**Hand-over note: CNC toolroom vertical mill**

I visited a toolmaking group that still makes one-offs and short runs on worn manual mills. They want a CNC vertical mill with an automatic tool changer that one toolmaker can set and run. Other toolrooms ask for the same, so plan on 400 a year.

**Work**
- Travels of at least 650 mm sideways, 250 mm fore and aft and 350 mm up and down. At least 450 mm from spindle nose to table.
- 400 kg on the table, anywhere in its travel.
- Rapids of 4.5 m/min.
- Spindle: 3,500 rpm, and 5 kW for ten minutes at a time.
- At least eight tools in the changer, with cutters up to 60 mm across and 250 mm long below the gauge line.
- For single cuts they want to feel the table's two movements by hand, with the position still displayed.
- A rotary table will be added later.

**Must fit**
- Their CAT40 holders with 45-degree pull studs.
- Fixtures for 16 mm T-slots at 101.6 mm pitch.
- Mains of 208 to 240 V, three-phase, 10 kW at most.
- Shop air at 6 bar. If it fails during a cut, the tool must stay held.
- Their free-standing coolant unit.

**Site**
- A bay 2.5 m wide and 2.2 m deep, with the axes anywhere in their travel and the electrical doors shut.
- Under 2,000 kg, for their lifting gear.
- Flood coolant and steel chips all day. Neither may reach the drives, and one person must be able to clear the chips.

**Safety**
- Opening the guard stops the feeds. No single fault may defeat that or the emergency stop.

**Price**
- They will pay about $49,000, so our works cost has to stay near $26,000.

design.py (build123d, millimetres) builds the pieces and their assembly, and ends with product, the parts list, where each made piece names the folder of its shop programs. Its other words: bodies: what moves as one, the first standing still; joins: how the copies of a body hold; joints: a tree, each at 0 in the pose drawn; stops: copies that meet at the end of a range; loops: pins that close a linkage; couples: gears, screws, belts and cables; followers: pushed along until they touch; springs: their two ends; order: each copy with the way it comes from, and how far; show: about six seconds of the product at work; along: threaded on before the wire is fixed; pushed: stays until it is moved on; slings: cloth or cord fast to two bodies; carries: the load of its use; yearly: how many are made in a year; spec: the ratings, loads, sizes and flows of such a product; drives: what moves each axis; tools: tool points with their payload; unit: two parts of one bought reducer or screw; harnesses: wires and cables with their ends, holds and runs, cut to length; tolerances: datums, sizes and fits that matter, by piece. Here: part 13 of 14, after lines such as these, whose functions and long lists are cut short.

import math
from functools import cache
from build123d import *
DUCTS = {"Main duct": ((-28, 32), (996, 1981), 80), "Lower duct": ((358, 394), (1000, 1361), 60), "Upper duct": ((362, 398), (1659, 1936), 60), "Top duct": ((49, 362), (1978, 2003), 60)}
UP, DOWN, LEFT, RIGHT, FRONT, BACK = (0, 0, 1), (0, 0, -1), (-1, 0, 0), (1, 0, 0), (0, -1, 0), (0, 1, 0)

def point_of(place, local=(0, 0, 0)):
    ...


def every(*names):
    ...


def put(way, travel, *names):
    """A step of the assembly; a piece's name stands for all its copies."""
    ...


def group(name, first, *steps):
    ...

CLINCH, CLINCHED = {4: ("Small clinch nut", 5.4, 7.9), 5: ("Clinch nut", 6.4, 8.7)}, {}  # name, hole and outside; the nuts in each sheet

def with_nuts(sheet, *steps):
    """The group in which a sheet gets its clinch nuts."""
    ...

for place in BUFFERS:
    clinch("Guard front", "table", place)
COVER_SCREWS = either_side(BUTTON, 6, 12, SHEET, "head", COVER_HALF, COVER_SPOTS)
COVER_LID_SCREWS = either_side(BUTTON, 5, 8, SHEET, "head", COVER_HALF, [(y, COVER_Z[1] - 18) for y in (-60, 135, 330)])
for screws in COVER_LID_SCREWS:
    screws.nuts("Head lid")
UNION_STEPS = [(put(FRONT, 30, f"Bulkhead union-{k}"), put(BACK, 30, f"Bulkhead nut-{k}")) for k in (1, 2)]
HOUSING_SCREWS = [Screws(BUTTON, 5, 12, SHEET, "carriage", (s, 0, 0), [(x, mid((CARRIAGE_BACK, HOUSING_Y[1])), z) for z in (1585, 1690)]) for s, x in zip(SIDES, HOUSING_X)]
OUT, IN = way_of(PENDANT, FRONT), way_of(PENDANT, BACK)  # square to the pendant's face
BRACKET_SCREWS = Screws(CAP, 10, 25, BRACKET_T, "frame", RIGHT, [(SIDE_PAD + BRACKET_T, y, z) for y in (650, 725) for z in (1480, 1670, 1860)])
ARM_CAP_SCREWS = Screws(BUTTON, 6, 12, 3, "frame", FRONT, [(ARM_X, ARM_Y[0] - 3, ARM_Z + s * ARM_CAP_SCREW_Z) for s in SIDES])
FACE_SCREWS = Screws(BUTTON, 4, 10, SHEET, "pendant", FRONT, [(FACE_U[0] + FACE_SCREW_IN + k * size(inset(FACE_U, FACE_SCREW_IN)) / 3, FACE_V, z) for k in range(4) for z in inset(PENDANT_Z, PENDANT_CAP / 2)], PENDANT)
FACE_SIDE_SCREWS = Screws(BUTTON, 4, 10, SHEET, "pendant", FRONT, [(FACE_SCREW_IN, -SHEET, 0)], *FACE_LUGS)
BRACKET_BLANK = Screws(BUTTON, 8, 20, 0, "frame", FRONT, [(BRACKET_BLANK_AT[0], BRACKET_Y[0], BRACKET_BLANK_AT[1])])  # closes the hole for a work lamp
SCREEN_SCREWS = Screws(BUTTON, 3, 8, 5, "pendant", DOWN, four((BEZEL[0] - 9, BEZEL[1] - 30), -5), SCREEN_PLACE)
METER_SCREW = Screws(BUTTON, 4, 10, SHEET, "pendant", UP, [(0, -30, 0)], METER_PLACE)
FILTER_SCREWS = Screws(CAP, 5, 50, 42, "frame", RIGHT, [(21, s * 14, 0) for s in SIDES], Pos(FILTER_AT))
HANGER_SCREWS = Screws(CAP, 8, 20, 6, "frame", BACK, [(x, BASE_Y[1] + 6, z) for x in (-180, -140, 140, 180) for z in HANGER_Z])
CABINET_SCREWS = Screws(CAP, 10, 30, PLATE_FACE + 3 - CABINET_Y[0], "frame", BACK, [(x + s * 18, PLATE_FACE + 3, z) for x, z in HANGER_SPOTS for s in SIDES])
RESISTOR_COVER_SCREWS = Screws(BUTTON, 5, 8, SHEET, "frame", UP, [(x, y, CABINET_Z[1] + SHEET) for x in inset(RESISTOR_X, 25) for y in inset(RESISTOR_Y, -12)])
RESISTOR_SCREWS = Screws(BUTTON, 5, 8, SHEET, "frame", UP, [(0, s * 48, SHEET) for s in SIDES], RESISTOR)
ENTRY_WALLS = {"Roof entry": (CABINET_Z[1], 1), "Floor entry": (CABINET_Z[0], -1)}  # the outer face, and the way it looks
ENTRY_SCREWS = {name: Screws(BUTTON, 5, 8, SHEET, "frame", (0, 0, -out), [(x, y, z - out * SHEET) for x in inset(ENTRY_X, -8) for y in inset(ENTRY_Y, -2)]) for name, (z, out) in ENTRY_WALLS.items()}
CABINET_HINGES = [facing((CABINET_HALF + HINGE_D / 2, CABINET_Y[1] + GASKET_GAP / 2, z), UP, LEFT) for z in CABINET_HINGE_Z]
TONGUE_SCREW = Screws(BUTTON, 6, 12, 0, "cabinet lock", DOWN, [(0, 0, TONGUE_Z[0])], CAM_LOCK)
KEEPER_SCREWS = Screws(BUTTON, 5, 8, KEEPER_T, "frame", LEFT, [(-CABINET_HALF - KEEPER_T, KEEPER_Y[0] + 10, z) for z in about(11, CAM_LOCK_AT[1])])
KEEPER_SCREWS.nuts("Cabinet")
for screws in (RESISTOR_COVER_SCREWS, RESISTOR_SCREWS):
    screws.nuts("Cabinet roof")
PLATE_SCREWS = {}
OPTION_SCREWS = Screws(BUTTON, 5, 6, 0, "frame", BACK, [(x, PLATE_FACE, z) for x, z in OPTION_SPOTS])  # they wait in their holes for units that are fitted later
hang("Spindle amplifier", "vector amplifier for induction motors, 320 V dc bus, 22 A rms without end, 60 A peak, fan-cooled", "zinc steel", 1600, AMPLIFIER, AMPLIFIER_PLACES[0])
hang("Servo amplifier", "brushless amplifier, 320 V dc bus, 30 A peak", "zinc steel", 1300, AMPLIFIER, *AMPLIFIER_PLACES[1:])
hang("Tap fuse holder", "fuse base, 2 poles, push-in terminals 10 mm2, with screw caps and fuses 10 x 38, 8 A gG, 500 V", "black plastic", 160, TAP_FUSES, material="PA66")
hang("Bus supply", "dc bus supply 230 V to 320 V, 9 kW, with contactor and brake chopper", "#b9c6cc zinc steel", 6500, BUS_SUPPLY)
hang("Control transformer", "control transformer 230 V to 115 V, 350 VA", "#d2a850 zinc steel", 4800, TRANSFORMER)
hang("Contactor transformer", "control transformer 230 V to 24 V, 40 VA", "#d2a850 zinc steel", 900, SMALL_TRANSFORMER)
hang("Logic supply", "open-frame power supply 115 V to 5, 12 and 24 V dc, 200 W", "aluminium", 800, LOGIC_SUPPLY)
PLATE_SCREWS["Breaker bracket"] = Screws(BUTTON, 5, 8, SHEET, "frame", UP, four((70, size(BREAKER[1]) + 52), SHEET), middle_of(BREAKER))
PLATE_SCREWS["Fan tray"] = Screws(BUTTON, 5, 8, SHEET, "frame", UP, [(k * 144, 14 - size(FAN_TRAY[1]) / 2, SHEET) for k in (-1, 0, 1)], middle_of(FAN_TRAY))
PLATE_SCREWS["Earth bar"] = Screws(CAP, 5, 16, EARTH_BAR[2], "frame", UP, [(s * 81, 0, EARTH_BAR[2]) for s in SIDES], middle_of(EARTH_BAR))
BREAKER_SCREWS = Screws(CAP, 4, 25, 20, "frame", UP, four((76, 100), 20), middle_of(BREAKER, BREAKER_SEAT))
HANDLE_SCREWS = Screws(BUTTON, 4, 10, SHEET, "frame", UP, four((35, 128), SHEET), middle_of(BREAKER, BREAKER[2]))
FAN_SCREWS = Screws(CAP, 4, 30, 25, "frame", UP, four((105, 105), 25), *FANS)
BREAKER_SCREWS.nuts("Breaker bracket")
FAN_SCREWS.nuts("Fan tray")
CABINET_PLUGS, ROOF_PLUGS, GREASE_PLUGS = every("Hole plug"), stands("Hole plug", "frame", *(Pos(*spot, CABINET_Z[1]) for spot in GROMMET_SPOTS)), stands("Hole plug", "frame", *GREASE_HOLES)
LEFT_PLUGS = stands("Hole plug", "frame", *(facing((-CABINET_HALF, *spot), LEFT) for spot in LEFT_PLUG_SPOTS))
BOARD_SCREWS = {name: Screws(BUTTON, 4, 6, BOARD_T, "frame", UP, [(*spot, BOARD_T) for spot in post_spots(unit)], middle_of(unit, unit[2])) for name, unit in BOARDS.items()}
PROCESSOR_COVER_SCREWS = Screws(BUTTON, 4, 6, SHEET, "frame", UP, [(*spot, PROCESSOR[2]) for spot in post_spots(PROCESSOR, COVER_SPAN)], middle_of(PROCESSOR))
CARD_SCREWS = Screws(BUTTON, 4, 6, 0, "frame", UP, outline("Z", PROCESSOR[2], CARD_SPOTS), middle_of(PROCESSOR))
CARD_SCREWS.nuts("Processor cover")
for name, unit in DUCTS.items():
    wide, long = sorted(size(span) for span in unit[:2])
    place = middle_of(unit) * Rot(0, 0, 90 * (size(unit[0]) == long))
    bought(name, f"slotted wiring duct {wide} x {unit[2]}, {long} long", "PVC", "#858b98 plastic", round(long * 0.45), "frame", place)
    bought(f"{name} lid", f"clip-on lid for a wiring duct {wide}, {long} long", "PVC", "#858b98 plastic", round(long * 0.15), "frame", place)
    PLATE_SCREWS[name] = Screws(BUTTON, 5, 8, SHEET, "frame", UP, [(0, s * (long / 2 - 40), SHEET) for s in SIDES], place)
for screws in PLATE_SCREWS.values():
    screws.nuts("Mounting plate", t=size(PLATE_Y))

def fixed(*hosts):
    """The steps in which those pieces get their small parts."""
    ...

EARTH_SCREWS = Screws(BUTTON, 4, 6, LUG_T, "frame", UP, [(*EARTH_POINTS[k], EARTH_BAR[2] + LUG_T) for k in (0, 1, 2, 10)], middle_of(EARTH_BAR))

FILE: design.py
CONTROL_ORDER = [
    group("pendant arm", ["Arm bracket"], put(BACK, 220, "Bracket rib"), put(RIGHT, 30, "Pendant arm"), put(FRONT, 30, "Arm cap tab"), put(LEFT, 30, "Arm grommet")),
    put(RIGHT, 100, "@pendant arm"), *BRACKET_SCREWS, *BRACKET_BLANK, put(RIGHT, 50, "Air regulator"), *FILTER_SCREWS,
    put(BACK, 20, "Air elbow-2"), *UNION_STEPS[0], put(FRONT, 30, "Hose tail-2"), put(FRONT, 30, "Hose ferrule-2"),
    group("pendant face", ["Pendant face"], put(IN, 30, "Keypad stud"), put(IN, 30, "Keypad"), put(IN, 30, "Keypad nut"), put(IN, 30, "Screen"), put(OUT, 30, "Screen bezel"), *SCREEN_SCREWS, put(IN, 30, "Load meter"), *METER_SCREW,
          *(put(OUT, 40, *pair) for pair in zip(every("Button barrel"), every("Green cap", "Red cap"))), put(OUT, 40, "Stop collar", "Stop head"), put(IN, 40, "Contact block", "Stop contact block"),
          put(OUT, 40, "Jog body", "Jog dial"), put(IN, 40, "Jog nut")),
    group("pendant", ["Pendant shell"], put(UP, 350, "Face lug"), put(UP, 30, "Pendant top"), put(DOWN, 30, "Pendant bottom"), put(UP, 30, "Swivel post"), put(UP, 30, "Swivel stop pin"), put(UP, 40, "Friction washer-1"),
          put(UP, 30, "Beacon"), *fixed("Pendant shell")),
    put(DOWN, 40, "@pendant"), *({"put": [copy], "path": [[0, 0, 26], [0, -120, 0]]} for copy in ("Friction washer-2", "Swivel lock nut-1")),
    put(BACK, 40, "Cabinet hanger"), *HANGER_SCREWS,
    with_nuts("Cabinet roof"),
    with_nuts("Cabinet", put(UP, 30, "@cabinet roof"), put(DOWN, 30, "Cabinet floor"), put(BACK, 40, "Plate spacer"), put(RIGHT, 30, "Hinge pin half-3", "Hinge pin half-4"),
              put(RIGHT, 20, *CABINET_PLUGS), put(LEFT, 20, *LEFT_PLUGS), put(UP, 20, *ROOF_PLUGS), *fixed("Cabinet", "Cabinet roof", "Cabinet floor"), put(RIGHT, 20, "Vent filter"),
              put(UP, 30, "Roof entry"), put(DOWN, 30, "Floor entry"), *({"put": ENTRY_SCREWS[name].copies, "path": [[0, 0, -40 * out], [0, 250, 0]]} for name, (_, out) in ENTRY_WALLS.items())),
    put(BACK, 100, "@cabinet"), with_nuts("Mounting plate"), put(BACK, 250, "@mounting plate"), put(BACK, 250, "Plate washer"), *CABINET_SCREWS, *OPTION_SCREWS, *fixed("Mounting plate"),
    with_nuts("Fan tray", *fixed("Fan tray"), put(DOWN, 60, "Fan"), *FAN_SCREWS), with_nuts("Breaker bracket", *fixed("Breaker bracket")),
    *(step for name, screws in PLATE_SCREWS.items() for step in (put(BACK, 250, f"@{name.lower()}" if name in CLINCHED else name), *screws)),
    put(BACK, 250, "Main breaker"), *BREAKER_SCREWS, put(BACK, 250, "Board standoff"), put(BACK, 250, "Cover standoff"),
    group("power board", ["Power board"], put(BACK, 20, "Double breaker", "Single breaker")),
    *(step for name, screws in BOARD_SCREWS.items() for step in (put(BACK, 250, "@power board" if name == "Power board" else name), *screws)),
    put(RIGHT, 30, "Axis socket", "Axis power socket", "Serial socket", "Pump socket"), put(LEFT, 25, "Axis socket nut"), *EARTH_SCREWS, put(UP, 30, "Brake resistor"), *RESISTOR_SCREWS,
]
CLOSING_ORDER = [  # once the harnesses are laid
    group("head cover", ["Head cover"], put(FRONT, 40, "Release button"), put(BACK, 40, "Release button nut")), put(FRONT, 520, "@head cover"), *COVER_SCREWS[0], *COVER_SCREWS[1],
    with_nuts("Head lid", put(UP, 30, "Conduit gland-1"), put(DOWN, 30, "Conduit gland nut-1")), put(UP, 420, "@head lid"), *COVER_LID_SCREWS[0], *COVER_LID_SCREWS[1],
    group("carriage cover", ["Carriage cover"], put(LEFT, 30, "Changer plug"), put(RIGHT, 30, "Changer plug nut"), *fixed("Carriage cover")),
    put(FRONT, 200, "@carriage cover"), *HOUSING_SCREWS[0], *HOUSING_SCREWS[1],
    put(OUT, 80, "@pendant face"), *FACE_SCREWS, *FACE_SIDE_SCREWS, put(FRONT, 30, "Arm cap"), *ARM_CAP_SCREWS,
    with_nuts("Processor cover", *CARD_SCREWS), put(BACK, 150, "@processor cover"), *PROCESSOR_COVER_SCREWS, *(put(BACK, 200, f"{name} lid") for name in DUCTS),
    group("resistor cover", ["Resistor cover"], put(BACK, 30, "Resistor back")), put(UP, 220, "@resistor cover"), *RESISTOR_COVER_SCREWS, put(BACK, 20, "Door gasket"),
    put(BACK, 120, "Handle shroud"), *HANDLE_SCREWS, put(BACK, 40, "Handle gasket"),
    group("cabinet door", ["Cabinet door"], put(FRONT, 60, "Door pocket"), put(RIGHT, 30, "Hinge socket half-3", "Hinge socket half-4"),
          put(BACK, 80, "Cam lock body", "Cam lock insert"), put(FRONT, 60, "Cam lock nut"), put(FRONT, 20, "Cam lock tongue"), *TONGUE_SCREW, *fixed("Cabinet door")),
    {**put(UP, 30, "@cabinet door"), "turn": {"at": point_of(CABINET_HINGES[0]), "axis": list(DOWN), "angle": 90}}, put(LEFT, 60, "Lock keeper"), *KEEPER_SCREWS,
    put(UP, 170, "Toolholder"),
]

# Thrust = motor torque x 2 pi x 0.9 / lead: 3.18 N m rated; the control limits the 9.6 N m peak to 8.9 kN. Rapids of 5.1 m/min are 1020 rpm.
FEED_RATING = {"rated": 3590, "peak": 8900, "speed": 85}
RELEASE_RATING = {"rated": 20780, "peak": 24240, "speed": 40}  # both pistons at 6 and 7 bar

product = {
    "name": "CNC toolroom vertical mill",
    "yearly": 400,
